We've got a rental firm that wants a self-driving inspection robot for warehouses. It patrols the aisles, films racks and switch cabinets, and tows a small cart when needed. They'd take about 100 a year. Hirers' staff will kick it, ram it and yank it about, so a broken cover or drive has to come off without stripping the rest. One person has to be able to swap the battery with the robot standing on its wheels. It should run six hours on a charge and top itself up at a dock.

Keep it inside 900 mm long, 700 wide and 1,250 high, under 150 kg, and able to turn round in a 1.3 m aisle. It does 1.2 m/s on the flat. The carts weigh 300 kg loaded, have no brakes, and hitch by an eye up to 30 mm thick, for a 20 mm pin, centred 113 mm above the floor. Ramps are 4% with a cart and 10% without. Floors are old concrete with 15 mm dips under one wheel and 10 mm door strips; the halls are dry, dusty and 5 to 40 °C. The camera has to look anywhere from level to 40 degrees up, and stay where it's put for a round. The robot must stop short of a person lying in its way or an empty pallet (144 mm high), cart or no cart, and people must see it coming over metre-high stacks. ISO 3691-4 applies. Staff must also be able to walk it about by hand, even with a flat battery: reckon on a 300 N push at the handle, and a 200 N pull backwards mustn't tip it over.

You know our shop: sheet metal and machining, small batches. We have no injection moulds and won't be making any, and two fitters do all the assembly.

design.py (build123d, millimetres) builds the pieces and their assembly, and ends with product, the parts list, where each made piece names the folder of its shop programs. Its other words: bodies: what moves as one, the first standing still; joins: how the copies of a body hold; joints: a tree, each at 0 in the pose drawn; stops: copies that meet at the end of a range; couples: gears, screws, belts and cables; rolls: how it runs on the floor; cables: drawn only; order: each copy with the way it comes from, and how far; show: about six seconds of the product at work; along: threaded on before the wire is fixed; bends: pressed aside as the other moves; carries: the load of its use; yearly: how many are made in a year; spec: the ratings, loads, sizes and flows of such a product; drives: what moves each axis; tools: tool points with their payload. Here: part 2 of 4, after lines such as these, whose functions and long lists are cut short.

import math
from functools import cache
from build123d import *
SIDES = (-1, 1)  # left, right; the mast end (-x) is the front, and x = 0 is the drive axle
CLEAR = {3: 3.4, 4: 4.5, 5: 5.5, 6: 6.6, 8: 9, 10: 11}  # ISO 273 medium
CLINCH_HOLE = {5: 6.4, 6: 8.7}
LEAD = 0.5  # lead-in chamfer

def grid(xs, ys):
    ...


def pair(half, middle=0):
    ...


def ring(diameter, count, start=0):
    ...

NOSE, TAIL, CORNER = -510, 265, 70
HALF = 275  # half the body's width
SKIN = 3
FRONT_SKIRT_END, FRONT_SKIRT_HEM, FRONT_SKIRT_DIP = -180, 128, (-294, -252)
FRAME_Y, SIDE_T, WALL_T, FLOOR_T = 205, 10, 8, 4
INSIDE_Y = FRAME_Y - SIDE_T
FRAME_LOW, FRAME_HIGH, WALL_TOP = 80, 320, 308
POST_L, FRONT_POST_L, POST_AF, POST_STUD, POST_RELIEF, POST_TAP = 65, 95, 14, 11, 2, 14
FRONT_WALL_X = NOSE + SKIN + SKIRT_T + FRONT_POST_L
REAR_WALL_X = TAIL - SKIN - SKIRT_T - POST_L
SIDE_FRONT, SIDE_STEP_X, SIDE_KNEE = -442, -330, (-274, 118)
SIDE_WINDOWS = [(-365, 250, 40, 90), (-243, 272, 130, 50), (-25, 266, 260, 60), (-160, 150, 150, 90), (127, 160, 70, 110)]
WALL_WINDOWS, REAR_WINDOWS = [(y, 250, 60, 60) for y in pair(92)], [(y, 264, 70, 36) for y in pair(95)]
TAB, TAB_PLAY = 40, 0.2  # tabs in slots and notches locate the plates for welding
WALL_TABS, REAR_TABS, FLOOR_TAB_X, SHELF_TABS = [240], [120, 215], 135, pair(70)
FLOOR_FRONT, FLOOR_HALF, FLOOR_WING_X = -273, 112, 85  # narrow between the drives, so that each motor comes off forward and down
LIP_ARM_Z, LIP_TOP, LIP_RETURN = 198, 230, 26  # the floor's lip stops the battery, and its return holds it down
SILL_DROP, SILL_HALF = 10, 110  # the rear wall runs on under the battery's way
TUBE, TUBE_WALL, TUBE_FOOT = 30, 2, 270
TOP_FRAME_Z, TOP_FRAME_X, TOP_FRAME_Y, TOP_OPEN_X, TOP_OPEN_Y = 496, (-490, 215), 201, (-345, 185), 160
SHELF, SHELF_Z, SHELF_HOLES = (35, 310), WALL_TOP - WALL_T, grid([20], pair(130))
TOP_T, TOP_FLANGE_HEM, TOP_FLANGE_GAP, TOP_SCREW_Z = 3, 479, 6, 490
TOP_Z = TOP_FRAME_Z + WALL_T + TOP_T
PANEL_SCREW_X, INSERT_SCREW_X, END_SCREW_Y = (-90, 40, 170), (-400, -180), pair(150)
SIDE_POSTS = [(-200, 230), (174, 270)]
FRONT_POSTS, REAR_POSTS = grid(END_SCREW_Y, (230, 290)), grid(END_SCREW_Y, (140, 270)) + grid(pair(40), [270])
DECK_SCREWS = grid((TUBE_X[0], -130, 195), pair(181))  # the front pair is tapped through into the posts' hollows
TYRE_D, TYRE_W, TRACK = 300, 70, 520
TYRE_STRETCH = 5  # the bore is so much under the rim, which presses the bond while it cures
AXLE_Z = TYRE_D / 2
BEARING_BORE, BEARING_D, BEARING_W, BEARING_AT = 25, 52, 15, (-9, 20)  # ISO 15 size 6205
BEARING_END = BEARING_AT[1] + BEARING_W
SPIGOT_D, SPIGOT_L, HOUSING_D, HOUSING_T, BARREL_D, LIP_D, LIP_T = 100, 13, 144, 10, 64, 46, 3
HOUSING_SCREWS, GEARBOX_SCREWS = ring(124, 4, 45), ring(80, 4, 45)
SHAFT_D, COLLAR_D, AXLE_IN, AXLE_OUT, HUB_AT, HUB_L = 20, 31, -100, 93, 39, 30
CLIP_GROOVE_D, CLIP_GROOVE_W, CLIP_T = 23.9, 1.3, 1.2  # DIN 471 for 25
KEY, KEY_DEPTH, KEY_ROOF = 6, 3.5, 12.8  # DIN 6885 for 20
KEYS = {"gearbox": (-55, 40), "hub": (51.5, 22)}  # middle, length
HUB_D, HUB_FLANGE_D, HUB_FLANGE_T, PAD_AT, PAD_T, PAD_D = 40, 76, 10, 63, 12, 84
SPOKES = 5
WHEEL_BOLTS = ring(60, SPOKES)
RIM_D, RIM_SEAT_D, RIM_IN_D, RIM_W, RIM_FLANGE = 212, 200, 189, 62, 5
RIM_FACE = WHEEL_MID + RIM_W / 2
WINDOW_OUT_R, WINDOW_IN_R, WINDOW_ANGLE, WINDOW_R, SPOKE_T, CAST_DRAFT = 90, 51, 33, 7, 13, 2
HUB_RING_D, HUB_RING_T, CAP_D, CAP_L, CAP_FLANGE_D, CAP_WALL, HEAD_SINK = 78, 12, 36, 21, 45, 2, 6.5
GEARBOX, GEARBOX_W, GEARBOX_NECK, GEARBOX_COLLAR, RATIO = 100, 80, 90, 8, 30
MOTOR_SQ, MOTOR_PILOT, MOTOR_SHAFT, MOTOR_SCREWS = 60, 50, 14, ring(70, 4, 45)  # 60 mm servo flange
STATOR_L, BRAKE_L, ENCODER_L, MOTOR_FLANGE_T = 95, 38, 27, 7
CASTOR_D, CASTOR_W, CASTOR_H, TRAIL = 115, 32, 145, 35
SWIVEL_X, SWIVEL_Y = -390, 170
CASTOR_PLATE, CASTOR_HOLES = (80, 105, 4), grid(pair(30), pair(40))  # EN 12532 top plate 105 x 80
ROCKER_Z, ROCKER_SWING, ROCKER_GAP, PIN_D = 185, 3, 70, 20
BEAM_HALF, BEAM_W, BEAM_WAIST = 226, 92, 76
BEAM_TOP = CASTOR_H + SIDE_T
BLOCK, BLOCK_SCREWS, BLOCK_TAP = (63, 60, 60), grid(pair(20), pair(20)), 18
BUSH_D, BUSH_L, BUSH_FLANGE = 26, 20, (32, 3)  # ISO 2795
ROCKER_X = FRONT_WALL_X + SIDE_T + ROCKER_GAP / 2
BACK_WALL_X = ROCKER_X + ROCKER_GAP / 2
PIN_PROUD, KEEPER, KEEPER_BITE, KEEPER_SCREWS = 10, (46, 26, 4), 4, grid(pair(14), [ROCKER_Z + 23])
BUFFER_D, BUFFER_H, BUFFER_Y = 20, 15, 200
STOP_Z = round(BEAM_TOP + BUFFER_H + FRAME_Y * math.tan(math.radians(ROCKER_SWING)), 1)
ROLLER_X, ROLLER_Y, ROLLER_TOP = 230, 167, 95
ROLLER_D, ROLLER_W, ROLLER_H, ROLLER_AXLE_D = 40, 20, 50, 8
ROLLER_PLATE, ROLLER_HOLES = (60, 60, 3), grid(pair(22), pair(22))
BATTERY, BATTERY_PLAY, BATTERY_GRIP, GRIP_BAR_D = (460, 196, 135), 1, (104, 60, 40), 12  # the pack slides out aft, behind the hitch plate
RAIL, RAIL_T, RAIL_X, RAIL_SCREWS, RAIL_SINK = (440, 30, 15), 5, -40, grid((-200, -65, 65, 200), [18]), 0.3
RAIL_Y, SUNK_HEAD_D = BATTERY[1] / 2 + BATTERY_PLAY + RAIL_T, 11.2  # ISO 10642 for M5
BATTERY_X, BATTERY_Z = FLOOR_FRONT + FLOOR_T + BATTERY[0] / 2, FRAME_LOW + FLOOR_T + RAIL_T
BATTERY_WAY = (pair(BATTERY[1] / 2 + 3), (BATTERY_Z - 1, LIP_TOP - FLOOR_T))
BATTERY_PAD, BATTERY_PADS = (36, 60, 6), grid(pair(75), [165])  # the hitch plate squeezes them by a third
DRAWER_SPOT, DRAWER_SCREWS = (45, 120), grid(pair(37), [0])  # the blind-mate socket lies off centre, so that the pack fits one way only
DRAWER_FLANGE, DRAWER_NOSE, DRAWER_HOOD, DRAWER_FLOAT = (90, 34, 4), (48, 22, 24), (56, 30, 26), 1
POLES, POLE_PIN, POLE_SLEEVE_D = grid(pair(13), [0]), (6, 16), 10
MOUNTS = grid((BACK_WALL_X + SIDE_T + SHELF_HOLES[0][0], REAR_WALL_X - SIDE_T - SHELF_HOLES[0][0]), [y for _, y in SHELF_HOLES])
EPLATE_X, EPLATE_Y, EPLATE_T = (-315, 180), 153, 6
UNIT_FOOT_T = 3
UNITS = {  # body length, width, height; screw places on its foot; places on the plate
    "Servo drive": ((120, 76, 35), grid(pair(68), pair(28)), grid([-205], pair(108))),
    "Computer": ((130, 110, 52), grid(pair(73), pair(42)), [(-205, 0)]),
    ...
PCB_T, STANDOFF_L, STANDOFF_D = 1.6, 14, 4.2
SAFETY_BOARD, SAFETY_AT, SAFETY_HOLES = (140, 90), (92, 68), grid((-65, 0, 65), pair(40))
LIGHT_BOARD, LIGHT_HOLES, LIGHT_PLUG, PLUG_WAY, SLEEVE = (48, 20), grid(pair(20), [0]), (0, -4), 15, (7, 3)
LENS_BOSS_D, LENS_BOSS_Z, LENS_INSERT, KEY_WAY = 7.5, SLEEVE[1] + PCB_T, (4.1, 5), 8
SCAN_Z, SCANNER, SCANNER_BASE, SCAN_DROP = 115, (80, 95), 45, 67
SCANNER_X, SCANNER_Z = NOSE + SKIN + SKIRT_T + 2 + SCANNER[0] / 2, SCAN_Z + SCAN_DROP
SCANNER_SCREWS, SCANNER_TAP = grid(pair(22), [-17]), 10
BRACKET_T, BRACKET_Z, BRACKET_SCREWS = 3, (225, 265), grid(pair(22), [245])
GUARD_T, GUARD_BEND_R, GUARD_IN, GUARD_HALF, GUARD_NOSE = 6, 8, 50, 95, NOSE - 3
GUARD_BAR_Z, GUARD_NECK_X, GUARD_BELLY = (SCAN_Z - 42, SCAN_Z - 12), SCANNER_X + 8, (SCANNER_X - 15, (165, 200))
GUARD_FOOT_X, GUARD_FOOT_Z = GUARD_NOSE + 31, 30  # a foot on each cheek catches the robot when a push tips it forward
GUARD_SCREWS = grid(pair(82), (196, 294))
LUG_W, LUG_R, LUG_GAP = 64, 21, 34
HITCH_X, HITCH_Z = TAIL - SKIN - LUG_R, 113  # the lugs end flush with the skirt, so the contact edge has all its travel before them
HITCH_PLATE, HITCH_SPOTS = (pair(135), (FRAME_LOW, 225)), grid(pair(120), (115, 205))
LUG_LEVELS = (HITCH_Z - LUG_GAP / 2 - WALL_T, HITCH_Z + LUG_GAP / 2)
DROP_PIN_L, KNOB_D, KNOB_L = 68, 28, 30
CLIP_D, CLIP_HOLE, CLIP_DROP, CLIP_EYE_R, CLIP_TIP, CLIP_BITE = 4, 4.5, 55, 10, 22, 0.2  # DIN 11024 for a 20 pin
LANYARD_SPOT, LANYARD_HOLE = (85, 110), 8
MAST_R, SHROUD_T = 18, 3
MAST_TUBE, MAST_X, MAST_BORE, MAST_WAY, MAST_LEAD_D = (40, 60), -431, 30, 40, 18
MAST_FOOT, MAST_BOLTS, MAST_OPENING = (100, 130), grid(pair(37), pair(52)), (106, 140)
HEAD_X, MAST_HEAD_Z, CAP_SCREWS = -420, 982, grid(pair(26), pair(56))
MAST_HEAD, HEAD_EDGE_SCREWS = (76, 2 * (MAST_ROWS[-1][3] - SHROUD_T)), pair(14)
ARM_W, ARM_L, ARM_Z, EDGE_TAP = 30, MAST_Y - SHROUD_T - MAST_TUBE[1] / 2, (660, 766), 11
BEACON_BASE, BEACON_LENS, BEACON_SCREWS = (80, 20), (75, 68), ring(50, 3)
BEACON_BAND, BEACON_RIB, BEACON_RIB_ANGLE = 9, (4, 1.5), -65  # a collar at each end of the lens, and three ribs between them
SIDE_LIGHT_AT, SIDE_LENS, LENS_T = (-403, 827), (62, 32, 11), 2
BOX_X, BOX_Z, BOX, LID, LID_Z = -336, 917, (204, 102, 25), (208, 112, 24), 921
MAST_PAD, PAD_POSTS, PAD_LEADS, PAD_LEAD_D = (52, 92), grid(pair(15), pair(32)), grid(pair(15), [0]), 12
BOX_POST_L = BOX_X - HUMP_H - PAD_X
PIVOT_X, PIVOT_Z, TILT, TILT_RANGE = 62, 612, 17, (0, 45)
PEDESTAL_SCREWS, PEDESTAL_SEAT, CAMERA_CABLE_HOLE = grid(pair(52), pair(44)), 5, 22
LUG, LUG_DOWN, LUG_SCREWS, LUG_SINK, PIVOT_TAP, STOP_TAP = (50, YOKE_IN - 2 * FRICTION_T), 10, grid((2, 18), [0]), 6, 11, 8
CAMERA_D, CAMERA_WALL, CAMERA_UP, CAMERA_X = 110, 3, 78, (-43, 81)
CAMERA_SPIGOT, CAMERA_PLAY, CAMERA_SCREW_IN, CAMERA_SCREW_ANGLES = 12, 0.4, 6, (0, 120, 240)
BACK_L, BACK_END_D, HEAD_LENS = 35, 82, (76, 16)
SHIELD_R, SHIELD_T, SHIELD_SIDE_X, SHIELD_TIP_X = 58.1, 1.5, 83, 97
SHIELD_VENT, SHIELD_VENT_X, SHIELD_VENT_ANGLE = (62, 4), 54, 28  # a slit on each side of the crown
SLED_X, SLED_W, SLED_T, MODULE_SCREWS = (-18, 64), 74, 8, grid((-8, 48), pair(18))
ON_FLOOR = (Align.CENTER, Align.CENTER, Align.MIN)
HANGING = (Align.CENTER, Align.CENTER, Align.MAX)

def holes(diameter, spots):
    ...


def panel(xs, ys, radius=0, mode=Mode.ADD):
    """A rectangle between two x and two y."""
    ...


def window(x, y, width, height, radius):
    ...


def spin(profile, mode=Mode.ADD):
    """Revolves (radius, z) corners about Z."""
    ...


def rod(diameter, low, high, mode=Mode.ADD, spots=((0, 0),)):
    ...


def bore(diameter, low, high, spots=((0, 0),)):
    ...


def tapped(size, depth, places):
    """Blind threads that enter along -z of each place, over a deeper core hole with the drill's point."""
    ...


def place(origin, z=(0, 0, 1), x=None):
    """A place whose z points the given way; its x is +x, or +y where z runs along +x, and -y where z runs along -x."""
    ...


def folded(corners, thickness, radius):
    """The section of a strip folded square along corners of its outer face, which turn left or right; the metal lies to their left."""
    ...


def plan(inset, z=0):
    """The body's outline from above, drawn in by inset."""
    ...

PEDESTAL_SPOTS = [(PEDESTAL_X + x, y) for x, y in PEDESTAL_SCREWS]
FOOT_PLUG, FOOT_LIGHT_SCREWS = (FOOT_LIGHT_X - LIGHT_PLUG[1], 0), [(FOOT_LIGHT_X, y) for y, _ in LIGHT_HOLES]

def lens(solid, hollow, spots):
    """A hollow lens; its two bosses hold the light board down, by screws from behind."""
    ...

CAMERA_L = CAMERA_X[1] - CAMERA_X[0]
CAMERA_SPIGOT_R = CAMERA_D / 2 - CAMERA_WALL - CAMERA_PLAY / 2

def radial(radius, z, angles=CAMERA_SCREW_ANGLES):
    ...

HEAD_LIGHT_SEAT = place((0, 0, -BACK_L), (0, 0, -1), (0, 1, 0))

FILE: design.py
def make_camera_back():
    r, end, wall = CAMERA_D / 2, BACK_END_D / 2, SHROUD_T
    with BuildPart() as part:
        with BuildSketch(Plane.XZ):
            with BuildLine():
                TangentArc((r, 0), (end, -BACK_L), tangent=(0, -1))
                Polyline((end, -BACK_L), (0, -BACK_L), (0, wall - BACK_L), (end - 1.5, wall - BACK_L))
                TangentArc((r - wall - 1, -wall), (end - 1.5, wall - BACK_L), tangent=(0, -1))
                Polyline((r - wall - 1, -wall), (CAMERA_SPIGOT_R - 7, 0), (CAMERA_SPIGOT_R - 7, CAMERA_SPIGOT), (CAMERA_SPIGOT_R - 1, CAMERA_SPIGOT),
                         (CAMERA_SPIGOT_R, CAMERA_SPIGOT - 1), (CAMERA_SPIGOT_R, 0), (r, 0))
            make_face()
        revolve(axis=Axis.Z)
        with Locations(*radial(CAMERA_SPIGOT_R, CAMERA_SCREW_IN)):  # for the inserts
            Cylinder(2, CAMERA_SPIGOT, align=HANGING, mode=Mode.SUBTRACT)
        with Locations(HEAD_LIGHT_SEAT):  # for the light board
            with Locations(*LIGHT_HOLES):
                Cylinder(CLEAR[3] / 2, wall, align=HANGING, mode=Mode.SUBTRACT)
            with Locations(LIGHT_PLUG):
                Cylinder(PLUG_WAY / 2, wall, align=HANGING, mode=Mode.SUBTRACT)
    return part.part


def head_lens_body(inset):
    r, height = HEAD_LENS[0] / 2, HEAD_LENS[1]
    with BuildPart() as part:
        with BuildSketch(Plane.XZ):
            Ellipse(r - inset, height - inset)
            panel((0, r), (0, height), mode=Mode.INTERSECT)
        revolve(axis=Axis.Z)
    return part.part


def make_head_lens():
    return lens(head_lens_body(0), head_lens_body(LENS_T), LIGHT_HOLES)


def make_sun_shield():
    side, tip, r = SHIELD_SIDE_X - CAMERA_X[0], SHIELD_TIP_X - CAMERA_X[0], SHIELD_R + SHIELD_T
    with BuildPart() as part:
        rod(2 * r, 0, tip + 1)
        bore(2 * SHIELD_R, 0, tip + 1)
        with BuildSketch(Plane.XZ):
            Polygon((0, 0), (2 * r, 0), (2 * r, 2 * tip - side), (0, side), align=None)
        extrude(amount=r + 1, both=True, mode=Mode.INTERSECT)
        for z in (CAMERA_SCREW_IN, CAMERA_L - CAMERA_SCREW_IN):
            with Locations(*radial(r, z, [0])):
                Cylinder(CLEAR[3] / 2, 4 * SHIELD_T, mode=Mode.SUBTRACT)
        for spot in radial(r, SHIELD_VENT_X - CAMERA_X[0], pair(SHIELD_VENT_ANGLE)):
            with BuildSketch(Plane(spot)):
                SlotOverall(*SHIELD_VENT, rotation=90)
            extrude(amount=-2 * SHIELD_T, mode=Mode.SUBTRACT)
    return part.part


def make_camera_sled():
    with BuildPart() as part:
        with BuildSketch():
            panel(SLED_X, pair(SLED_W / 2), 4)
            holes(5, LUG_SCREWS)
            holes(CLEAR[3], MODULE_SCREWS)
        extrude(amount=SLED_T)
    return part.part


# Frame; upright plates lie flat, with y for the height above the floor

def make_side_plate():
    step_x, knee, slot = SIDE_STEP_X, SIDE_KNEE, (SIDE_T + TAB_PLAY, TAB + TAB_PLAY)
    with BuildPart() as part:
        with BuildSketch() as outline:
            Polygon((SIDE_FRONT, STOP_Z), (step_x, STOP_Z), knee, (knee[0], FRAME_LOW), (REAR_WALL_X, FRAME_LOW), (REAR_WALL_X, FRAME_HIGH),
                    (SIDE_FRONT, FRAME_HIGH), align=None)
            fillet(outline.vertices(), 4)
            for spot in SIDE_WINDOWS:
                window(*spot, 15)
            for x, z in grid((FRONT_WALL_X, BACK_WALL_X), WALL_TABS) + grid([REAR_WALL_X - SIDE_T], REAR_TABS):
                window(x + SIDE_T / 2, z, *slot, 0)
            window(FLOOR_TAB_X, FRAME_LOW, TAB + TAB_PLAY, 2 * FLOOR_T, 0)
            holes(SPIGOT_D, [(0, AXLE_Z)])
            holes(10, [(x, AXLE_Z + z) for x, z in HOUSING_SCREWS])
            holes(8, SIDE_POSTS)
        extrude(amount=SIDE_T)
    return part.part


def wall_tabs(heights):
    for z in heights:
        panel(pair(FRAME_Y), pair(TAB / 2, z))


def shelf_notches():
    for y in SHELF_TABS:
        window(y, WALL_TOP, TAB + TAB_PLAY, 2 * WALL_T, 0)


def pin_wall():
    """The outline of a wall that carries the rocker's pin."""
    panel(pair(INSIDE_Y), (STOP_Z, WALL_TOP))
    Polygon((-50, STOP_Z), (-20, ROCKER_Z - 22), (20, ROCKER_Z - 22), (50, STOP_Z), align=None)
    wall_tabs(WALL_TABS)
    for spot in WALL_WINDOWS:
        window(*spot, 15)
    holes(PIN_D, [(0, ROCKER_Z)])


def pin_lead_in():
    with Locations((0, ROCKER_Z)):
        Cone(PIN_D / 2 + LEAD, PIN_D / 2, LEAD, align=ON_FLOOR, mode=Mode.SUBTRACT)


def make_cross_wall():
    with BuildPart() as part:
        with BuildSketch():
            pin_wall()
            holes(8, FRONT_POSTS + GUARD_SCREWS)
            holes(5, KEEPER_SCREWS + BRACKET_SCREWS)
        extrude(amount=SIDE_T)
        pin_lead_in()
    return part.part


def make_rocker_wall():
    with BuildPart() as part:
        with BuildSketch():
            pin_wall()
            shelf_notches()
        extrude(amount=SIDE_T)
        pin_lead_in()
    return part.part


def make_rear_wall():
    low = FRAME_LOW - SILL_DROP
    with BuildPart() as part:
        with BuildSketch():
            panel(pair(INSIDE_Y), (FRAME_LOW, WALL_TOP))
            Polygon((-SILL_HALF - 2 * SILL_DROP, FRAME_LOW), (-SILL_HALF, low), (SILL_HALF, low), (SILL_HALF + 2 * SILL_DROP, FRAME_LOW), align=None)
            wall_tabs(REAR_TABS)
            shelf_notches()
            panel(*BATTERY_WAY, 4, Mode.SUBTRACT)
            for spot in REAR_WINDOWS:
                window(*spot, 15)
            holes(8, REAR_POSTS)
            holes(10, HITCH_SPOTS)
            for y in pair(ROLLER_Y):
                window(y, ROLLER_TOP + WALL_T / 2, TAB + TAB_PLAY, WALL_T + TAB_PLAY, 0)
        extrude(amount=SIDE_T)
    return part.part


FLOOR_END, LIP_H = REAR_WALL_X - SIDE_T, LIP_TOP - FRAME_LOW
FLOOR_SECTION = [(FLOOR_FRONT + LIP_RETURN, LIP_H), (FLOOR_FRONT, LIP_H), (FLOOR_FRONT, 0), (FLOOR_END, 0)]
RAIL_SPOTS = [(RAIL_X + x, s * (RAIL_Y - y)) for s in SIDES for x, y in RAIL_SCREWS]
ROLLER_SPOTS = [(ROLLER_X + x, s * ROLLER_Y + y) for s in SIDES for x, y in ROLLER_HOLES]
DRAWER_SCREW_SPOTS = [(DRAWER_SPOT[0] + y, DRAWER_SPOT[1] + z) for y, z in DRAWER_SCREWS]


def make_floor_pan():
    with BuildPart() as part:
        extrude(Plane.XZ * folded(FLOOR_SECTION, FLOOR_T, FLOOR_T + 1), INSIDE_Y, both=True)
        with BuildSketch():  # the motors' bays
            for s in SIDES:
                panel((FLOOR_FRONT - 20, FLOOR_WING_X), (s * FLOOR_HALF, s * HALF), 10)
        extrude(amount=LIP_ARM_Z - FRAME_LOW, mode=Mode.SUBTRACT)
        with BuildSketch():
            panel(pair(TAB / 2, FLOOR_TAB_X), pair(FRAME_Y))
        extrude(amount=FLOOR_T)
        bore(5, 0, FLOOR_T, RAIL_SPOTS)
        with BuildSketch(Plane.YZ.offset(FLOOR_FRONT)):
            with Locations((DRAWER_SPOT[0], DRAWER_SPOT[1] - FRAME_LOW)):
                RectangleRounded(DRAWER_NOSE[0] + 2 * DRAWER_FLOAT, DRAWER_NOSE[1] + 2 * DRAWER_FLOAT, 2)
                with Locations(*DRAWER_SCREWS):
                    Circle(5 / 2)
        extrude(amount=FLOOR_T, mode=Mode.SUBTRACT)
    return part.part


def box_tube(width, depth, length):
    with BuildSketch() as section:
        RectangleRounded(width, depth, 2 * TUBE_WALL)
        RectangleRounded(width - 2 * TUBE_WALL, depth - 2 * TUBE_WALL, TUBE_WALL, mode=Mode.SUBTRACT)
    extrude(section.sketch, length)


def make_frame_post():
    with BuildPart() as part:
        box_tube(TUBE, TUBE, TOP_FRAME_Z - TUBE_FOOT)
    return part.part


def make_shelf():
    with BuildPart() as part:
        with BuildSketch():
            panel((0, SHELF[0]), pair(SHELF[1] / 2))
            for y in SHELF_TABS:
                panel((-SIDE_T, 0), pair(TAB / 2, y))
            holes(6, SHELF_HOLES)
        extrude(amount=WALL_T)
    return part.part


MAST_BOLT_SPOTS = [(MAST_X + x, y) for x, y in MAST_BOLTS]


def make_top_frame():
    with BuildPart() as part:
        with BuildSketch():
            panel(TOP_FRAME_X, pair(TOP_FRAME_Y), 12)
            panel(TOP_OPEN_X, pair(TOP_OPEN_Y), 8, Mode.SUBTRACT)
            holes(6, DECK_SCREWS)
            holes(8, MAST_BOLT_SPOTS)
            holes(MAST_WAY, [(MAST_X, 0)])
        extrude(amount=WALL_T)
    return part.part


TOP_SIDE_SCREWS = sorted(PANEL_SCREW_X + INSERT_SCREW_X)
TOP_FLANGE_X, TOP_FLANGE_Y = (NOSE + CORNER + TOP_FLANGE_GAP, TAIL - CORNER - TOP_FLANGE_GAP), HALF - CORNER - TOP_FLANGE_GAP


def make_top_plate():
    """Its top face is z = 0; a flange hangs on each side, for the covers' screws."""
    hem, y, x0, x1 = TOP_FLANGE_HEM - TOP_Z, HALF - SKIN, NOSE + SKIN, TAIL - SKIN
    with BuildPart() as part:
        extrude(plan(SKIN + 2 * TOP_T), -TOP_T)
        extrude(Plane.YZ.offset(TOP_FLANGE_X[0]) * folded([(y, hem), (y, 0), (-y, 0), (-y, hem)], TOP_T, TOP_T), TOP_FLANGE_X[1] - TOP_FLANGE_X[0])
        extrude(Plane.XZ * folded([(x1, hem), (x1, 0), (x0, 0), (x0, hem)], TOP_T, TOP_T), TOP_FLANGE_Y, both=True)
        for plane, spots in ((Plane.XZ, TOP_SIDE_SCREWS), (Plane.YZ, END_SCREW_Y)):
            with BuildSketch(plane):
                with Locations(*grid(spots, [TOP_SCREW_Z - TOP_Z])):
                    Circle(CLINCH_HOLE[5] / 2)
            extrude(amount=-NOSE, both=True, mode=Mode.SUBTRACT)
        bore(CLEAR[6], -TOP_T, 0, DECK_SCREWS)
        bore(CLINCH_HOLE[6], -TOP_T, 0, PEDESTAL_SPOTS)
        bore(CLEAR[8], -TOP_T, 0, MAST_BOLT_SPOTS)
        bore(KEY_WAY, -TOP_T, 0, FOOT_LIGHT_SCREWS)
        bore(MAST_WAY, -TOP_T, 0, [(MAST_X, 0)])
        bore(CAMERA_CABLE_HOLE, -TOP_T, 0, [(PIVOT_X, 0), FOOT_PLUG])
    return part.part


POST_STUD_PROFILE = [(3.2, -POST_STUD), (4, 0.8 - POST_STUD), (4, -POST_RELIEF), (3.1, -POST_RELIEF), (3.1, 0)]


def hexagon_post(length):
    with BuildPart() as part:
        with BuildSketch():
            RegularPolygon(POST_AF / 2, 6, major_radius=False)
        extrude(amount=length)
        spin([(0, -POST_STUD), *POST_STUD_PROFILE, (0, 0)])
        tapped(5, POST_TAP, [(0, 0, length)])
    return part.part


def make_cover_post():
    return hexagon_post(POST_L)


def make_front_post():
    return hexagon_post(FRONT_POST_L)


def make_box_post():
    return hexagon_post(BOX_POST_L)


# Drive line, z outward along the axle

HOUSING_END = BEARING_END + LIP_T
SPIGOT_R = SPIGOT_D / 2 - 0.02
HOUSING_IN = [(SPIGOT_R - 1, -SPIGOT_L), (SPIGOT_R, 1 - SPIGOT_L), (SPIGOT_R, 0), (HOUSING_D / 2 - LEAD, 0), (HOUSING_D / 2, LEAD),
              (HOUSING_D / 2, HOUSING_T - LEAD)]
HOUSING_OUT = [(HOUSING_D / 2 - LEAD, HOUSING_T), (BARREL_D / 2, HOUSING_T), (BARREL_D / 2, HOUSING_END - 1), (BARREL_D / 2 - 1, HOUSING_END)]
HOUSING_BORE = [(LIP_D / 2, HOUSING_END), (LIP_D / 2, BEARING_END), (BEARING_D / 2, BEARING_END), (BEARING_D / 2, LEAD - SPIGOT_L),
                (BEARING_D / 2 + LEAD, -SPIGOT_L)]


def make_bearing_housing():
    with BuildPart() as part:
        spin(HOUSING_IN + HOUSING_OUT + HOUSING_BORE)
        bore(CLEAR[10], 0, HOUSING_T, HOUSING_SCREWS)
        bore(CLEAR[8], -SPIGOT_L, HOUSING_T, GEARBOX_SCREWS)
    return part.part


SHAFT_R, SEAT_R, SEAT_START, THREAD_START = SHAFT_D / 2 - 0.01, BEARING_BORE / 2 + 0.005, 0.5 - SPIGOT_L, HUB_AT + HUB_L - 5
CLIP_GROOVE = (BEARING_AT[0] - CLIP_GROOVE_W, BEARING_AT[0])
AXLE_INNER = [(SHAFT_R - 1, AXLE_IN), (SHAFT_R, AXLE_IN + 1), (SHAFT_R, SEAT_START), (SEAT_R - LEAD, SEAT_START), (SEAT_R, SEAT_START + LEAD),
              (SEAT_R, BEARING_END), (COLLAR_D / 2, BEARING_END)]
AXLE_OUTER = [(COLLAR_D / 2, HUB_AT), (SHAFT_R, HUB_AT), (SHAFT_R, THREAD_START - LEAD), (SHAFT_R - LEAD, THREAD_START), (8, THREAD_START),
              (8, AXLE_OUT - 1.5), (6.5, AXLE_OUT)]
RELIEF_D, RELIEF_W, CENTRE_D = 13, 4, 4  # thread relief and centre hole


def make_stub_axle():
    with BuildPart() as part:
        spin([(0, AXLE_IN + CENTRE_D / 2 * math.sqrt(3)), (CENTRE_D / 2, AXLE_IN), *AXLE_INNER, *AXLE_OUTER, (0, AXLE_OUT)])
        for root, (low, high) in ((CLIP_GROOVE_D, CLIP_GROOVE), (RELIEF_D, (THREAD_START, THREAD_START + RELIEF_W))):
            spin([(root / 2, low), (COLLAR_D, low), (COLLAR_D, high), (root / 2, high)], Mode.SUBTRACT)
        with BuildSketch(Plane.YZ.offset(SHAFT_D / 2 - KEY_DEPTH)):
            for middle, length in KEYS.values():
                with Locations((0, middle)):
                    SlotOverall(length, KEY, rotation=90)
        extrude(amount=KEY, mode=Mode.SUBTRACT)
    return part.part


SPACER_W = BEARING_AT[1] - BEARING_AT[0] - BEARING_W
INNER_SPACER, OUTER_SPACER = (BEARING_BORE + 0.2, COLLAR_D), (LIP_D, BEARING_D - 0.2)


def sleeve(inside, outside, length):
    with BuildPart() as part:
        rod(outside, 0, length)
        bore(inside, 0, length)
    return part.part


def make_inner_spacer():
    return sleeve(*INNER_SPACER, SPACER_W)


def make_outer_spacer():
    return sleeve(*OUTER_SPACER, SPACER_W)


HUB_END, HUB_R = HUB_AT + HUB_L, HUB_D / 2 - 0.03
HUB_BACK = [(HUB_D / 2 - 1, HUB_AT), (HUB_D / 2, HUB_AT + 1), (HUB_D / 2, PAD_AT - HUB_FLANGE_T), (HUB_FLANGE_D / 2 - LEAD, PAD_AT - HUB_FLANGE_T),
            (HUB_FLANGE_D / 2, PAD_AT - HUB_FLANGE_T + LEAD)]
HUB_FRONT = [(HUB_FLANGE_D / 2, PAD_AT - LEAD), (HUB_FLANGE_D / 2 - LEAD, PAD_AT), (HUB_R, PAD_AT), (HUB_R, HUB_END - 1), (HUB_R - 1, HUB_END)]
HUB_BORE = [(SHAFT_D / 2, HUB_END), (SHAFT_D / 2, HUB_AT + 1), (SHAFT_D / 2 + 1, HUB_AT)]


def make_wheel_hub():
    with BuildPart() as part:
        spin(HUB_BACK + HUB_FRONT + HUB_BORE)
        with BuildSketch(Plane.XY.offset(HUB_AT)):
            panel((0, KEY_ROOF), pair(KEY / 2))
        extrude(amount=HUB_L, mode=Mode.SUBTRACT)
        bore(6, HUB_AT, HUB_END, WHEEL_BOLTS)
    return part.part


RIM_BACK, PAD_FACE = RIM_FACE - RIM_W, PAD_AT + PAD_T
RIM_TYRE_SIDE = [(RIM_D / 2, RIM_BACK), (RIM_D / 2, RIM_BACK + RIM_FLANGE), (RIM_SEAT_D / 2, RIM_BACK + RIM_FLANGE),
                 (RIM_SEAT_D / 2, RIM_FACE - RIM_FLANGE),
                 (RIM_D / 2, RIM_FACE - RIM_FLANGE), (RIM_D / 2, RIM_FACE - 1.5)]
RIM_FRONT = [(RIM_D / 2 - 1.5, RIM_FACE), (RIM_IN_D / 2 + 2, RIM_FACE), (RIM_IN_D / 2 - 2, RIM_FACE - 2), (PAD_D / 2 + 3, PAD_FACE + 3),
             (PAD_D / 2, PAD_FACE), (HUB_D / 2, PAD_FACE)]
RIM_INSIDE = [(HUB_D / 2, PAD_AT + 1), (HUB_D / 2 + 1, PAD_AT), (PAD_D / 2, PAD_AT), (RIM_IN_D / 2 - 6, RIM_FACE - 2 - SPOKE_T),
              (RIM_IN_D / 2 - 1.5, RIM_FACE - 7 - SPOKE_T), (RIM_IN_D / 2, RIM_BACK)]


def rim_window():
    """One of the openings between the spokes, about +x."""
    a, b = ring(2 * WINDOW_OUT_R, 1, -WINDOW_ANGLE)[0], ring(2 * WINDOW_OUT_R, 1, WINDOW_ANGLE)[0]
    with BuildSketch() as outline:
        with BuildLine():
            ThreePointArc(a, (WINDOW_OUT_R, 0), b)
            ThreePointArc(b, (WINDOW_IN_R, 0), a)
        make_face()
        fillet(outline.vertices(), WINDOW_R)
    return outline.sketch


def rim_windows(face):
    """Cuts the cast openings, which widen from a face toward the back."""
    for k in range(SPOKES):
        outline = Pos(0, 0, face) * Rot(0, 0, 360 * (k + 0.5) / SPOKES) * rim_window()
        extrude(outline, face - PAD_AT + 4, dir=(0, 0, -1), taper=-CAST_DRAFT, mode=Mode.SUBTRACT)


RIM_STOCK = 2.5  # left on the casting's turned faces


def make_rim():
    with BuildPart() as part:
        spin(RIM_TYRE_SIDE + RIM_FRONT + RIM_INSIDE)
        rim_windows(RIM_FACE + RIM_STOCK)
        bore(CLEAR[6], PAD_AT, PAD_FACE, WHEEL_BOLTS)
    return part.part


def make_tyre():
    r, seat, lip, (back, face) = TYRE_D / 2, (RIM_SEAT_D - TYRE_STRETCH) / 2, (RIM_D - TYRE_STRETCH) / 2, pair(TYRE_W / 2)
    bead = RIM_W / 2 - RIM_FLANGE
    with BuildPart() as part:
        with BuildSketch(Plane.XZ) as section:
            Polygon((seat, -bead), (lip, -bead), (lip, back + 4), (lip + 10, back), (r, back), (r, face), (lip + 10, face), (lip, face - 4),
                    (lip, bead), (seat, bead), align=None)
            fillet(section.vertices().group_by(Axis.X)[-1], 17)
            for z in (-15, -5, 5, 15):  # tread grooves
                window(r, z, 6, 3, 0)
        revolve(axis=Axis.Z)
    return part.part


RING_FRONT = [(HUB_RING_D / 2, 0), (HUB_RING_D / 2, HUB_RING_T - 2), (HUB_RING_D / 2 - 2, HUB_RING_T)]
RING_BORE = [(CAP_D / 2 + 0.2, HUB_RING_T), (CAP_D / 2 + 0.2, CAP_WALL + 0.1), (CAP_FLANGE_D / 2 + 0.5, CAP_WALL + 0.1), (CAP_FLANGE_D / 2 + 0.5, 0)]


def make_hub_ring():
    with BuildPart() as part:
        spin(RING_FRONT + RING_BORE)
        bore(CLEAR[6], 0, HUB_RING_T, WHEEL_BOLTS)
        bore(11, HUB_RING_T - HEAD_SINK, HUB_RING_T, WHEEL_BOLTS)
    return part.part


CAP_OUTSIDE = [(CAP_FLANGE_D / 2, 0), (CAP_FLANGE_D / 2, CAP_WALL), (CAP_D / 2, CAP_WALL), (CAP_D / 2, CAP_L - 2), (CAP_D / 2 - 2, CAP_L)]
CAP_BORE = CAP_D - 2 * CAP_WALL - 2


def make_hub_cap():
    with BuildPart() as part:
        spin([(0, 0), *CAP_OUTSIDE, (0, CAP_L)])
        bore(CAP_BORE, 0, CAP_L - CAP_WALL)
    return part.part


GEAR_MID, COLLAR_SCREW_AT = -SPIGOT_L - GEARBOX_W / 2, -SPIGOT_L - GEARBOX_W - GEARBOX_COLLAR / 2
COUPLING_R, COUPLING_SCREW_AT = 14, 20
INPUT_AXIS = place((-GEARBOX_NECK, 0, GEAR_MID), (-1, 0, 0), (0, 1, 0))


def make_gearbox_case():
    back = -SPIGOT_L - GEARBOX_W
    with BuildPart() as part:
        with BuildSketch(Plane.XY.offset(back)):
            RectangleRounded(GEARBOX, GEARBOX, 14)
        extrude(amount=GEARBOX_W)
        rod(BEARING_D - 0.04, -SPIGOT_L, BEARING_AT[0] - 0.1)
        with Locations(INPUT_AXIS):
            Cylinder(MOTOR_SQ / 2, GEARBOX_NECK - GEARBOX / 2, align=HANGING)
            Box(MOTOR_SQ + 2, MOTOR_SQ + 2, 14, align=HANGING)
            Cylinder(MOTOR_PILOT / 2, 4, align=HANGING, mode=Mode.SUBTRACT)
            Cylinder(COUPLING_R + 0.1, GEARBOX_NECK - 25, align=HANGING, mode=Mode.SUBTRACT)
            with Locations(*MOTOR_SCREWS):
                Cylinder(2.5, 14, align=HANGING, mode=Mode.SUBTRACT)
        with Locations(place((COUPLING_SCREW_AT - GEARBOX_NECK, 0, GEAR_MID), (0, 1, 0))):  # way in for the coupling screw
            Cylinder(4, GEARBOX, mode=Mode.SUBTRACT)
        bore(84, back + 8, -SPIGOT_L - 20)
        bore(35.2, back, 0)
        bore(LIP_D, -SPIGOT_L, 0)
        bore(8, -SPIGOT_L - 16, -SPIGOT_L, GEARBOX_SCREWS)
    return part.part


def make_gearbox_output():
    back = -SPIGOT_L - GEARBOX_W
    with BuildPart() as part:
        rod(35, back - GEARBOX_COLLAR, -SPIGOT_L - 1)
        spin([(0, back + 8.2), (40, back + 8.2), (40, GEAR_MID - 15), (28, GEAR_MID - 12), (28, GEAR_MID - 20), (0, GEAR_MID - 20)])
        bore(SHAFT_D, back - GEARBOX_COLLAR, 0)
        with BuildSketch():
            panel((0, KEY_ROOF), pair(KEY / 2))
        extrude(amount=back - GEARBOX_COLLAR, mode=Mode.SUBTRACT)
        with Locations(place((0, 0, COLLAR_SCREW_AT), (0, 1, 0))):
            Cylinder(2.5, GEARBOX, mode=Mode.SUBTRACT)
    return part.part


def make_gearbox_input():
    """From the motor's flange along z, like the motor's shaft."""
    with BuildPart() as part:
        spin([(0, 5), (COUPLING_R, 5), (COUPLING_R, GEARBOX_NECK - 40), (11, GEARBOX_NECK - 28), (0, GEARBOX_NECK - 28)])
        bore(MOTOR_SHAFT, 5, 32)
        with BuildSketch(Plane.XY.offset(5)):
            panel((0, MOTOR_SHAFT / 2 + 2.3), pair(2.5))
        extrude(amount=27, mode=Mode.SUBTRACT)
        with Locations(place((0, 0, COUPLING_SCREW_AT), (0, 1, 0))):
            Cylinder(2, COUPLING_R, align=ON_FLOOR, mode=Mode.SUBTRACT)
    return part.part


MOTOR_PLUGS = {"power": -70, "brake": -STATOR_L - BRAKE_L / 2, "encoder": -STATOR_L - BRAKE_L - ENCODER_L / 2}
MOTOR_PLUG_TOP = MOTOR_SQ / 2 + 12


def motor_body(low, high, plug):
    """A length of the motor's square body, its corners cut away for the screws, with a socket on top (+y)."""
    with BuildSketch() as section:
        Rectangle(MOTOR_SQ, MOTOR_SQ)
        holes(11, MOTOR_SCREWS)
        with Locations(*ring(82, 4, 45)):
            Rectangle(12, 12, mode=Mode.SUBTRACT)
    extrude(Pos(0, 0, low) * section.sketch, high - low)
    with Locations(place((0, MOTOR_PLUG_TOP, MOTOR_PLUGS[plug]), (0, 1, 0))):
        Cylinder(8, 14, align=HANGING)


def make_motor_stator():
    with BuildPart() as part:
        motor_body(-STATOR_L, -MOTOR_FLANGE_T, "power")
        with BuildSketch():
            RectangleRounded(MOTOR_SQ, MOTOR_SQ, 4)
            holes(CLEAR[5], MOTOR_SCREWS)
        extrude(amount=-MOTOR_FLANGE_T)
        rod(MOTOR_PILOT - 0.04, 0, 3)
        bore(31, -STATOR_L + 12, -12)
        bore(MOTOR_SHAFT + 0.1, -STATOR_L, 3)
    return part.part


def make_motor_rotor():
    with BuildPart() as part:
        rod(MOTOR_SHAFT - 0.02, -STATOR_L - BRAKE_L - 12, 30)
        rod(30, -STATOR_L + 12.2, -12.2)
        with Locations((MOTOR_SHAFT / 2 - 0.5, 0, 8)):
            Box(5, 5, 20, align=ON_FLOOR)
    return part.part


def make_motor_brake():
    with BuildPart() as part:
        motor_body(-STATOR_L - BRAKE_L, -STATOR_L, "brake")
        bore(MOTOR_SHAFT + 0.5, -STATOR_L - BRAKE_L, -STATOR_L)
    return part.part


def make_motor_encoder():
    front = -STATOR_L - BRAKE_L
    with BuildPart() as part:
        motor_body(front - ENCODER_L, front, "encoder")
        bore(40, front - ENCODER_L + 4, front)
    return part.part


# Rocker and castors

CASTOR_SPOTS = [(x, s * SWIVEL_Y + y) for s in SIDES for x, y in CASTOR_HOLES]
BEAM_CRANK = ROCKER_X - SWIVEL_X
BLOCK_SPOTS = [(BEAM_CRANK + x, y) for x, y in BLOCK_SCREWS]


def make_rocker_beam():
    """Its waist is cranked aft, round the scanner."""
    rear = [(BEAM_W / 2, -BEAM_HALF), (BEAM_W / 2, -SWIVEL_Y + 56), (BEAM_CRANK + BEAM_WAIST / 2, -SWIVEL_Y + 90)]
    front = [(BEAM_CRANK - BEAM_WAIST / 2, -SWIVEL_Y + 110), (-BEAM_W / 2, -SWIVEL_Y + 56), (-BEAM_W / 2, -BEAM_HALF)]
    with BuildPart() as part:
        with BuildSketch() as outline:
            Polygon(*front, *rear, *[(x, -y) for x, y in (front + rear)[::-1]], align=None)
            fillet(outline.vertices(), 8)
            holes(8, CASTOR_SPOTS)
            holes(CLEAR[8], BLOCK_SPOTS)
            holes(6, grid([0], pair(BUFFER_Y)))
        extrude(amount=SIDE_T)
    return part.part

def make_rocker_block():
    with BuildPart() as part:
        Box(*BLOCK, align=ON_FLOOR)
        with Locations(place((0, 0, ROCKER_Z - BEAM_TOP), (1, 0, 0))):
            Cylinder(BUSH_D / 2, BLOCK[0], mode=Mode.SUBTRACT)
        chamfer(part.edges().filter_by(GeomType.CIRCLE), LEAD)
        tapped(8, BLOCK_TAP, [place((x, y, 0), (0, 0, -1)) for x, y in BLOCK_SCREWS])
    return part.part


PIN_L, PIN_R = PIN_PROUD + 2 * SIDE_T + ROCKER_GAP + 2, PIN_D / 2 - 0.025
PIN_SLOT = (PIN_PROUD - KEEPER[2] - 0.5, PIN_PROUD)


def make_rocker_pin():
    with BuildPart() as part:
        rod(2 * PIN_R, 0, PIN_L)
        chamfer(part.edges().filter_by(GeomType.CIRCLE), 1)
        spin([(0, PIN_L - CENTRE_D / 2 * math.sqrt(3)), (CENTRE_D / 2, PIN_L), (0, PIN_L)], Mode.SUBTRACT)
        with BuildSketch(Plane.XZ):
            panel((PIN_D / 2 - KEEPER_BITE, PIN_D), PIN_SLOT)
        extrude(amount=PIN_D, both=True, mode=Mode.SUBTRACT)
    return part.part


def make_keeper():
    low = ROCKER_Z + PIN_D / 2 - KEEPER_BITE + 0.1
    with BuildPart() as part:
        with BuildSketch():
            panel(pair(KEEPER[0] / 2), (low, low + KEEPER[1]), 3)
            holes(CLEAR[5], KEEPER_SCREWS)
        extrude(amount=KEEPER[2])
    return part.part


def make_bush():
    with BuildPart() as part:
        rod(BUSH_FLANGE[0], 0, BUSH_FLANGE[1])
        rod(BUSH_D + 0.04, BUSH_FLANGE[1] - BUSH_L, 0)
        bore(PIN_D, -BUSH_L, BUSH_L)
    return part.part


RACE_Z, CROWN_Z, CASTOR_AXLE_D, FORK_T = CASTOR_H - 12, CASTOR_H - 23, 10, 3


def make_castor_plate():
    with BuildPart() as part:
        with BuildSketch(Plane.XY.offset(CASTOR_H)):
            RectangleRounded(*CASTOR_PLATE[:2], 8)
            holes(CLEAR[8], CASTOR_HOLES)
        extrude(amount=-CASTOR_PLATE[2])
        rod(68, RACE_Z, CASTOR_H - CASTOR_PLATE[2])
        rod(20, CROWN_Z - 0.1, RACE_Z)
        rod(30, CROWN_Z - 3, CROWN_Z - 0.1)
    return part.part


def make_castor_fork():
    axle, inner = (-TRAIL, CASTOR_D / 2), CASTOR_W / 2 + 3.2
    with BuildPart() as part:
        with BuildSketch(Plane.XZ):
            with BuildLine():
                Polyline((-TRAIL - 15, axle[1] - 6), (-TRAIL - 28, CROWN_Z - 16), (-30, CROWN_Z + FORK_T), (30, CROWN_Z + FORK_T),
                         (-TRAIL + 14, axle[1] - 8))
                ThreePointArc((-TRAIL + 14, axle[1] - 8), (-TRAIL, axle[1] - 16), (-TRAIL - 15, axle[1] - 6))
            make_face()
        extrude(amount=inner + FORK_T, both=True)
        with Locations((0, 0, CROWN_Z)):
            Box(2 * CASTOR_D, 2 * inner, CASTOR_H, align=HANGING, mode=Mode.SUBTRACT)
        rod(70, CROWN_Z, RACE_Z - 0.1)
        bore(20.1, CROWN_Z, RACE_Z)
        with Locations(place((axle[0], 0, axle[1]), (0, 1, 0))):
            Cylinder(CASTOR_AXLE_D / 2, 2 * (inner + FORK_T))
        with BuildSketch(*[Plane(place((axle[0], s * (inner + FORK_T), axle[1]), (0, s, 0))) for s in SIDES]):
            RegularPolygon(8, 6, major_radius=False)
        extrude(amount=6)
    return part.part


CASTOR_CORE_D = 92


def make_castor_wheel():
    r, half = CASTOR_CORE_D / 2, CASTOR_W / 2
    side = [(CASTOR_AXLE_D / 2 + 0.05, half + 3), (14, half + 3), (16, 6), (r - 12, 6), (r - 9, half), (r, half), (r, 8), (r + 3, 8)]
    with BuildPart() as part:
        spin(side + [(x, -z) for x, z in side[::-1]])
    return part.part


def make_castor_tread():
    with BuildPart() as part:
        rod(CASTOR_D, *pair(CASTOR_W / 2))
        fillet(part.edges().filter_by(GeomType.CIRCLE), 6)
        add(make_castor_wheel(), mode=Mode.SUBTRACT)
        bore(CASTOR_CORE_D, *pair(CASTOR_W / 2))
    return part.part


ROLLER_DROP = ROLLER_H - ROLLER_D / 2


def make_roller_bracket():
    """A plate that stands out from the rear wall; its underside is z = 0."""
    middle = ROLLER_X - REAR_WALL_X
    with BuildPart() as part:
        with BuildSketch():
            panel((0, middle + ROLLER_PLATE[0] / 2), pair(ROLLER_PLATE[1] / 2))
            panel((-SIDE_T, 0), pair(TAB / 2))
            holes(6, [(middle + x, y) for x, y in ROLLER_HOLES])
        extrude(amount=WALL_T)
    return part.part


def make_roller_fork():
    """The top of its plate is z = 0."""
    half, inner = ROLLER_PLATE[0] / 2, ROLLER_W / 2 + 0.2
    with BuildPart() as part:
        with BuildSketch(Plane.XZ) as side:
            Polygon((-half + 4, 0), (-9, -ROLLER_DROP - 10), (9, -ROLLER_DROP - 10), (half - 4, 0), align=None)
            fillet(side.vertices().group_by(Axis.Y)[0], 8)
        extrude(amount=inner + FORK_T, both=True)
        Box(2 * half, 2 * inner, ROLLER_H, align=HANGING, mode=Mode.SUBTRACT)
        with BuildSketch():
            RectangleRounded(*ROLLER_PLATE[:2], 5)
            holes(CLEAR[6], ROLLER_HOLES)
        extrude(amount=-ROLLER_PLATE[2])
        with Locations(place((0, 0, -ROLLER_DROP), (0, 1, 0))):
            Cylinder(ROLLER_AXLE_D / 2, 2 * (inner + FORK_T + 1))
    return part.part


def make_roller_wheel():
    with BuildPart() as part:
        rod(ROLLER_D, *pair(ROLLER_W / 2))
        fillet(part.edges().filter_by(GeomType.CIRCLE), 3)
        bore(ROLLER_AXLE_D + 0.1, *pair(ROLLER_W / 2))
    return part.part


# Battery, electrics and hitch

RAIL_SINK_D = SUNK_HEAD_D + 2 * RAIL_SINK


def make_battery_rail():
    length, width, height = RAIL
    with BuildPart() as part:
        with BuildSketch(Plane.YZ):
            panel((0, width), (0, RAIL_T))
            panel((0, RAIL_T), (0, height))
        extrude(amount=length / 2, both=True)
        with Locations(*[(x, y, RAIL_T) for x, y in RAIL_SCREWS]):
            CounterSinkHole(CLEAR[5] / 2, RAIL_SINK_D / 2, RAIL_T, 90)
    return part.part


def make_battery_pad():
    with BuildPart() as part:
        Box(*BATTERY_PAD, align=ON_FLOOR)
    return part.part


def make_battery():
    (length, _, height), sunk = BATTERY, DRAWER_NOSE[2] - FLOOR_T + 0.5
    with BuildPart() as part:
        Box(*BATTERY, align=ON_FLOOR)
        fillet(part.edges(), 4)
        with Locations(place((-length / 2, DRAWER_SPOT[0], DRAWER_SPOT[1] - BATTERY_Z), (-1, 0, 0))):  # its plug lies sunk
            Box(DRAWER_FLANGE[0] - 6, DRAWER_FLANGE[1] - 4, 4, align=HANGING, mode=Mode.SUBTRACT)
            Box(DRAWER_NOSE[0] + 0.4, DRAWER_NOSE[1] + 0.4, sunk, align=HANGING, mode=Mode.SUBTRACT)
            with Locations(*[(x, y, -sunk) for x, y in POLES]):
                Cylinder(POLE_PIN[0] / 2, POLE_PIN[1], align=ON_FLOOR)
        with Locations(place((length / 2, 0, height / 2), (1, 0, 0))):  # grip
            Box(*BATTERY_GRIP, align=HANGING, mode=Mode.SUBTRACT)
            with Locations(place((0, 0, -GRIP_BAR_D / 2 - 1), (1, 0, 0))):
                Cylinder(GRIP_BAR_D / 2, BATTERY_GRIP[0])
    return part.part


def make_drawer_socket():
    """The face of its flange that lies on the lip is z = 0; the leads leave the top of its hood."""
    with BuildPart() as part:
        with BuildSketch():
            RectangleRounded(*DRAWER_NOSE[:2], 2)
        extrude(amount=DRAWER_NOSE[2])
        chamfer(part.faces().sort_by(Axis.Z)[-1].edges(), 1.5)
        bore(POLE_SLEEVE_D, 0, DRAWER_NOSE[2], POLES)
        with BuildSketch():
            RectangleRounded(*DRAWER_FLANGE[:2], 4)
            holes(CLEAR[5], DRAWER_SCREWS)
        extrude(amount=-DRAWER_FLANGE[2])
        with Locations((0, 0, -DRAWER_FLANGE[2])):
            Box(*DRAWER_HOOD, align=HANGING)
    return part.part


UNIT_SCREWS = [(x + dx, y + dy) for _, feet, spots in UNITS.values() for x, y in spots for dx, dy in feet]
STANDOFF_SPOTS = [(SAFETY_AT[0] + x, SAFETY_AT[1] + y) for x, y in SAFETY_HOLES]


def make_electronics_plate():
    with BuildPart() as part:
        with BuildSketch():
            panel(EPLATE_X, pair(EPLATE_Y), 10)
            holes(CLEAR[6], MOUNTS)
            holes(4, UNIT_SCREWS)
            holes(STANDOFF_D, STANDOFF_SPOTS)
        extrude(amount=-EPLATE_T)
    return part.part


TERMINAL_H = 8
TERMINALS = {  # on top of each unit
    "Servo drive": {"plus": (48, 0), "minus": (28, 0), "motor": (4, 0), "encoder": (-24, 0), "can": (-48, 0), "logic": (48, 24), "sto": (28, -24)},
    "Computer": {"supply": (52, 40), "serial": (52, 20), "camera": (52, 0), "safety": (52, -20), "battery": (52, -40), "can": (-52, -40),
                 "scanner": (-52, -20), "aerial 1": (-52, 0), "aerial 2": (-52, 20), "audio": (-52, 40)},
    "Safety controller": dict(zip(("scanner", "box stop", "mast stop", "keys", "front edge", "left drive", "right drive", "computer", "pilot",
                                   "rear edge", "coil 1", "mirror 1", "coil 2", "mirror 2", "board"),
                                  [(x, y) for y in (32, 0, -32) for x in range(-40, 41, 20)])),
    "Contactor": {"in": (12, 0), "out": (-12, 0), "coil": (0, 15), "mirror": (0, -15)},
    "Reserve battery": {"out": (-28, 0)},
    "Fuse holder": {"in": (-20, 0), "out": (20, 0)},
    "Converter": {"plus": (36, -18), "minus": (-36, -18), "out": (-36, 18)},
    "Minus bar": {"battery": (22, 0), "converter": (7, 0), "left": (-7, 0), "right": (-22, 0)},
}


def electric_unit(name, fins=0):
    """A case on a foot with screw holes, with its terminals on top."""
    (length, width, height), feet, _ = UNITS[name]
    with BuildPart() as part:
        with BuildSketch():
            RectangleRounded(2 * max(x for x, _ in feet) + 12, width, 3)
            holes(CLEAR[4], feet)
        extrude(amount=UNIT_FOOT_T)
        with BuildSketch():
            RectangleRounded(length, width, 5)
        extrude(amount=height)
        if fins:
            with Locations((0, 0, height)), GridLocations(9, 0, fins, 1):
                Box(5, width, 10, align=HANGING, mode=Mode.SUBTRACT)
        with Locations(*[(x, y, height) for x, y in TERMINALS[name].values()]):
            Box(12, 12, TERMINAL_H, align=ON_FLOOR)
    return part.part


def make_safety_board():
    with BuildPart() as part:
        with BuildSketch():
            Rectangle(*SAFETY_BOARD)
            holes(3.2, SAFETY_HOLES)
        extrude(amount=PCB_T)
    return part.part


def make_light_board():
    with BuildPart() as part:
        with BuildSketch():
            Rectangle(*LIGHT_BOARD)
            holes(3.2, LIGHT_HOLES)
        extrude(amount=PCB_T)
    return part.part


SCANNER_SPOTS = [(SCANNER_X + x, SCANNER_Z + z) for x, z in SCANNER_SCREWS]
BRACKET_OUT, BRACKET_TIP = SCANNER[0] / 2 + BRACKET_T, SCANNER_SPOTS[0][0] - 12
BRACKET_SECTION = [(BRACKET_TIP, -BRACKET_OUT), (FRONT_WALL_X, -BRACKET_OUT), (FRONT_WALL_X, BRACKET_OUT), (BRACKET_TIP, BRACKET_OUT)]


def make_scanner_bracket():
    """A stirrup; its cheeks reach down past the rocker's keeper, and the play in their holes levels the beam."""
    (low, high), foot, heel = BRACKET_Z, SCANNER_SPOTS[0][1] - 12, FRONT_WALL_X - 15
    with BuildPart() as part:
        extrude(Plane.XY.offset(foot) * folded(BRACKET_SECTION, BRACKET_T, BRACKET_T), high - foot)
        with BuildSketch(Plane.XZ) as cheek:
            Polygon((FRONT_WALL_X, low), (FRONT_WALL_X, high), (heel - 15, high), (BRACKET_TIP, SCANNER_Z), (BRACKET_TIP, foot), (heel, foot),
                    (heel, low), align=None)
            fillet([v for v in cheek.vertices() if v.X < FRONT_WALL_X - 1], 5)
            holes(CLEAR[5], SCANNER_SPOTS)
        extrude(amount=BRACKET_OUT + 1, both=True, mode=Mode.INTERSECT)
        with BuildSketch(Plane.YZ.offset(FRONT_WALL_X)):
            with Locations(*BRACKET_SCREWS):
                Circle(CLEAR[5] / 2)
        extrude(amount=-BRACKET_T, mode=Mode.SUBTRACT)
    return part.part


GUARD_SECTION = [(FRONT_WALL_X, -GUARD_HALF), (FRONT_WALL_X, -GUARD_IN), (GUARD_NOSE + GUARD_T, -GUARD_IN), (GUARD_NOSE + GUARD_T, GUARD_IN),
                 (FRONT_WALL_X, GUARD_IN), (FRONT_WALL_X, GUARD_HALF)]


def make_scanner_guard():
    """It touches neither the scanner nor its bracket, so a knock leaves the beam level."""
    (low, high), (belly, belly_z), heel = GUARD_BAR_Z, GUARD_BELLY, FRONT_WALL_X - GUARD_T - GUARD_BEND_R - 2
    foot = [(GUARD_FOOT_X - 16, low), (GUARD_FOOT_X - 12, GUARD_FOOT_Z), (GUARD_FOOT_X + 12, GUARD_FOOT_Z), (GUARD_FOOT_X + 16, low)]
    with BuildPart() as part:
        extrude(Plane.XY.offset(GUARD_FOOT_Z) * folded(GUARD_SECTION, GUARD_T, GUARD_BEND_R), WALL_TOP - GUARD_FOOT_Z)
        with BuildSketch(Plane.XZ) as cheek:
            Polygon((GUARD_NOSE, low), *foot, (heel, low), (heel, STOP_Z), (FRONT_WALL_X, STOP_Z), (FRONT_WALL_X, WALL_TOP), (heel - 24, WALL_TOP),
                    *grid([belly], belly_z[::-1]), (GUARD_NECK_X, FRONT_SKIRT_HEM), (GUARD_NECK_X, high), (GUARD_NOSE, high), align=None)
            fillet([v for v in cheek.vertices() if GUARD_NOSE + 1 < v.X < heel - 1], 5)
            fillet(cheek.vertices().sort_by_distance((heel, low))[0], 15)
            holes(KEY_WAY, SCANNER_SPOTS[1:])
        extrude(amount=GUARD_HALF, both=True, mode=Mode.INTERSECT)
        with BuildSketch(Plane.YZ.offset(FRONT_WALL_X)):
            with Locations(*GUARD_SCREWS):
                Circle(CLEAR[8] / 2)
        extrude(amount=-GUARD_T, mode=Mode.SUBTRACT)
    return part.part


def make_scanner():
    """Hangs from z = 0."""
    side, height = SCANNER
    with BuildPart() as part:
        with BuildSketch():
            RectangleRounded(side, side, 6)
        extrude(amount=-SCANNER_BASE)
        spin([(0, -SCANNER_BASE), (side / 2 - 8, -SCANNER_BASE), (side / 2 - 2, 7 - height), (side / 2 - 2, 2 - height), (side / 2 - 4, -height),
              (0, -height)])
        with Locations(*[place((x, s * side / 2, z), (0, s, 0)) for s in SIDES for x, z in SCANNER_SCREWS]):
            Cylinder(5 / 2, SCANNER_TAP, align=HANGING, mode=Mode.SUBTRACT)
    return part.part


def make_hitch_plate():
    """It is the battery's door too."""
    with BuildPart() as part:
        with BuildSketch():
            panel(*HITCH_PLATE, 8)
            for z in LUG_LEVELS:
                window(0, z + WALL_T / 2, TAB + TAB_PLAY, WALL_T + TAB_PLAY, 0)
            holes(CLEAR[10], HITCH_SPOTS)
            holes(LANYARD_HOLE, [LANYARD_SPOT])
        extrude(amount=WALL_T)
    return part.part


def make_hitch_lug():
    root = REAR_WALL_X + WALL_T - HITCH_X
    with BuildPart() as part:
        with BuildSketch():
            Polygon((root, -LUG_W / 2), (-LUG_R, -LUG_W / 2), (0, -LUG_R), (0, LUG_R), (-LUG_R, LUG_W / 2), (root, LUG_W / 2), align=None)
            Circle(LUG_R)
            panel((root - WALL_T, root), pair(TAB / 2))
            holes(PIN_D + 0.5, [(0, 0)])
        extrude(amount=WALL_T)
    return part.part


DROP_SHANK = [(PIN_D / 2 - 3, -DROP_PIN_L), (PIN_D / 2, 8 - DROP_PIN_L), (PIN_D / 2, 0), (KNOB_D / 2, 0)]
DROP_KNOB = [(KNOB_D / 2, 4), (KNOB_D / 2 - 4, 12), (KNOB_D / 2 - 4, KNOB_L - 14), (KNOB_D / 2, KNOB_L - 6), (KNOB_D / 2, KNOB_L - 2),
             (KNOB_D / 2 - 2, KNOB_L)]


def make_hitch_pin():
    with BuildPart() as part:
        spin([(0, -DROP_PIN_L), *DROP_SHANK, *DROP_KNOB, (0, KNOB_L)])
        with Locations(place((0, 0, -CLIP_DROP), (0, 1, 0))):
            Cylinder(CLIP_HOLE / 2, KNOB_D, mode=Mode.SUBTRACT)
    return part.part


def make_hitch_clip():
    """Its straight leg runs along y through the pin, and its bowed leg springs over it."""
    with BuildPart() as part:
        with BuildLine() as path:
            bow = CenterArc((0, 0), (PIN_D + CLIP_D) / 2 - CLIP_BITE, 125, 110)
            toe = JernArc(bow @ 1, bow % 1, CLIP_D, -85)
            PolarLine(toe @ 1, 8, direction=toe % 1)
            neck = JernArc(bow @ 0, -(bow % 0), CLIP_D, 85)
            shank = PolarLine(neck @ 1, 2 * ((neck @ 1).X + CLIP_EYE_R * (1 + math.cos(math.radians(30)))), direction=neck % 1)
            eye = JernArc(shank @ 1, shank % 1, CLIP_EYE_R, -210)
            Line(eye @ 1, (0, -CLIP_TIP))
        with BuildSketch(Plane.XZ.offset(CLIP_TIP)):
            Circle(CLIP_D / 2)
        sweep(path=path.wire())
    return part.part


# Mast frame

MAST_TUBE_Z, MAST_LEAD_Z = TOP_Z + WALL_T, (620, 700)
MAST_TUBE_HOLES = [*[(MAST_LEAD_D, 0, z) for z in MAST_LEAD_Z],
                   *[(PAD_LEAD_D, y, BOX_Z) for y, _ in PAD_LEADS]]  # diameter, y, z: for the leads
MAST_TUBE_HOLES += [(CLEAR[8], y, BOX_Z + z) for y, z in PAD_POSTS]  # room for the tap and the studs behind the pad


def make_mast_tube():
    with BuildPart() as part:
        box_tube(*MAST_TUBE, MAST_HEAD_Z - MAST_TUBE_Z)
        for diameter, y, z in MAST_TUBE_HOLES:
            with Locations(place((MAST_TUBE[0] / 2, y, z - MAST_TUBE_Z), (1, 0, 0))):
                Cylinder(diameter / 2, 4 * TUBE_WALL, mode=Mode.SUBTRACT)
    return part.part


def make_mast_arm():
    with BuildPart() as part:
        with BuildSketch():
            panel(pair(ARM_W / 2), (0, ARM_L))
        extrude(amount=WALL_T)
        tapped(4, EDGE_TAP, [place((0, ARM_L, WALL_T / 2), (0, 1, 0))])
    return part.part


def make_mast_foot():
    with BuildPart() as part:
        with BuildSketch():
            RectangleRounded(*MAST_FOOT, 8)
            holes(CLEAR[8], MAST_BOLTS)
            holes(MAST_BORE, [(0, 0)])
        extrude(amount=WALL_T)
    return part.part


def make_mast_pad():
    with BuildPart() as part:
        with BuildSketch():
            RectangleRounded(*MAST_PAD, 4)
            holes(8, PAD_POSTS)
            holes(PAD_LEAD_D, PAD_LEADS)
        extrude(amount=SIDE_T)
    return part.part


MAST_HEAD_EDGES = [place((x, s * MAST_HEAD[1] / 2, WALL_T / 2), (0, s, 0)) for s in SIDES for x in HEAD_EDGE_SCREWS]


def make_mast_head():
    with BuildPart() as part:
        with BuildSketch():
            RectangleRounded(*MAST_HEAD, 8)
            holes(5, CAP_SCREWS)
            holes(MAST_BORE, [(MAST_X - HEAD_X, 0)])
        extrude(amount=WALL_T)
        tapped(4, EDGE_TAP, MAST_HEAD_EDGES)
    return part.part


# Bought units and standard parts

def make_beacon_base():
    with BuildPart() as part:
        rod(BEACON_BASE[0], 0, BEACON_BASE[1])
        chamfer(part.faces().sort_by(Axis.Z)[-1].edges(), 2)
        bore(4, 0, 10, BEACON_SCREWS)
    return part.part


def make_beacon_lens():
    (diameter, height), (rib_w, rib_h) = BEACON_LENS, BEACON_RIB
    with BuildPart() as part:
        rod(diameter, 0, height)
        fillet(part.faces().sort_by(Axis.Z)[-1].edges(), BEACON_BAND - 2)
        with BuildSketch(Plane.XY.offset(BEACON_BAND)):
            Circle(diameter)
            holes(diameter - 2 * rib_h, [(0, 0)])
            with PolarLocations(diameter / 2, 3, BEACON_RIB_ANGLE):
                Rectangle(4 * rib_h, rib_w, mode=Mode.SUBTRACT)
        extrude(amount=height - 2 * BEACON_BAND, mode=Mode.SUBTRACT)
        bore(diameter - 10, 0, height - 5)
    return part.part
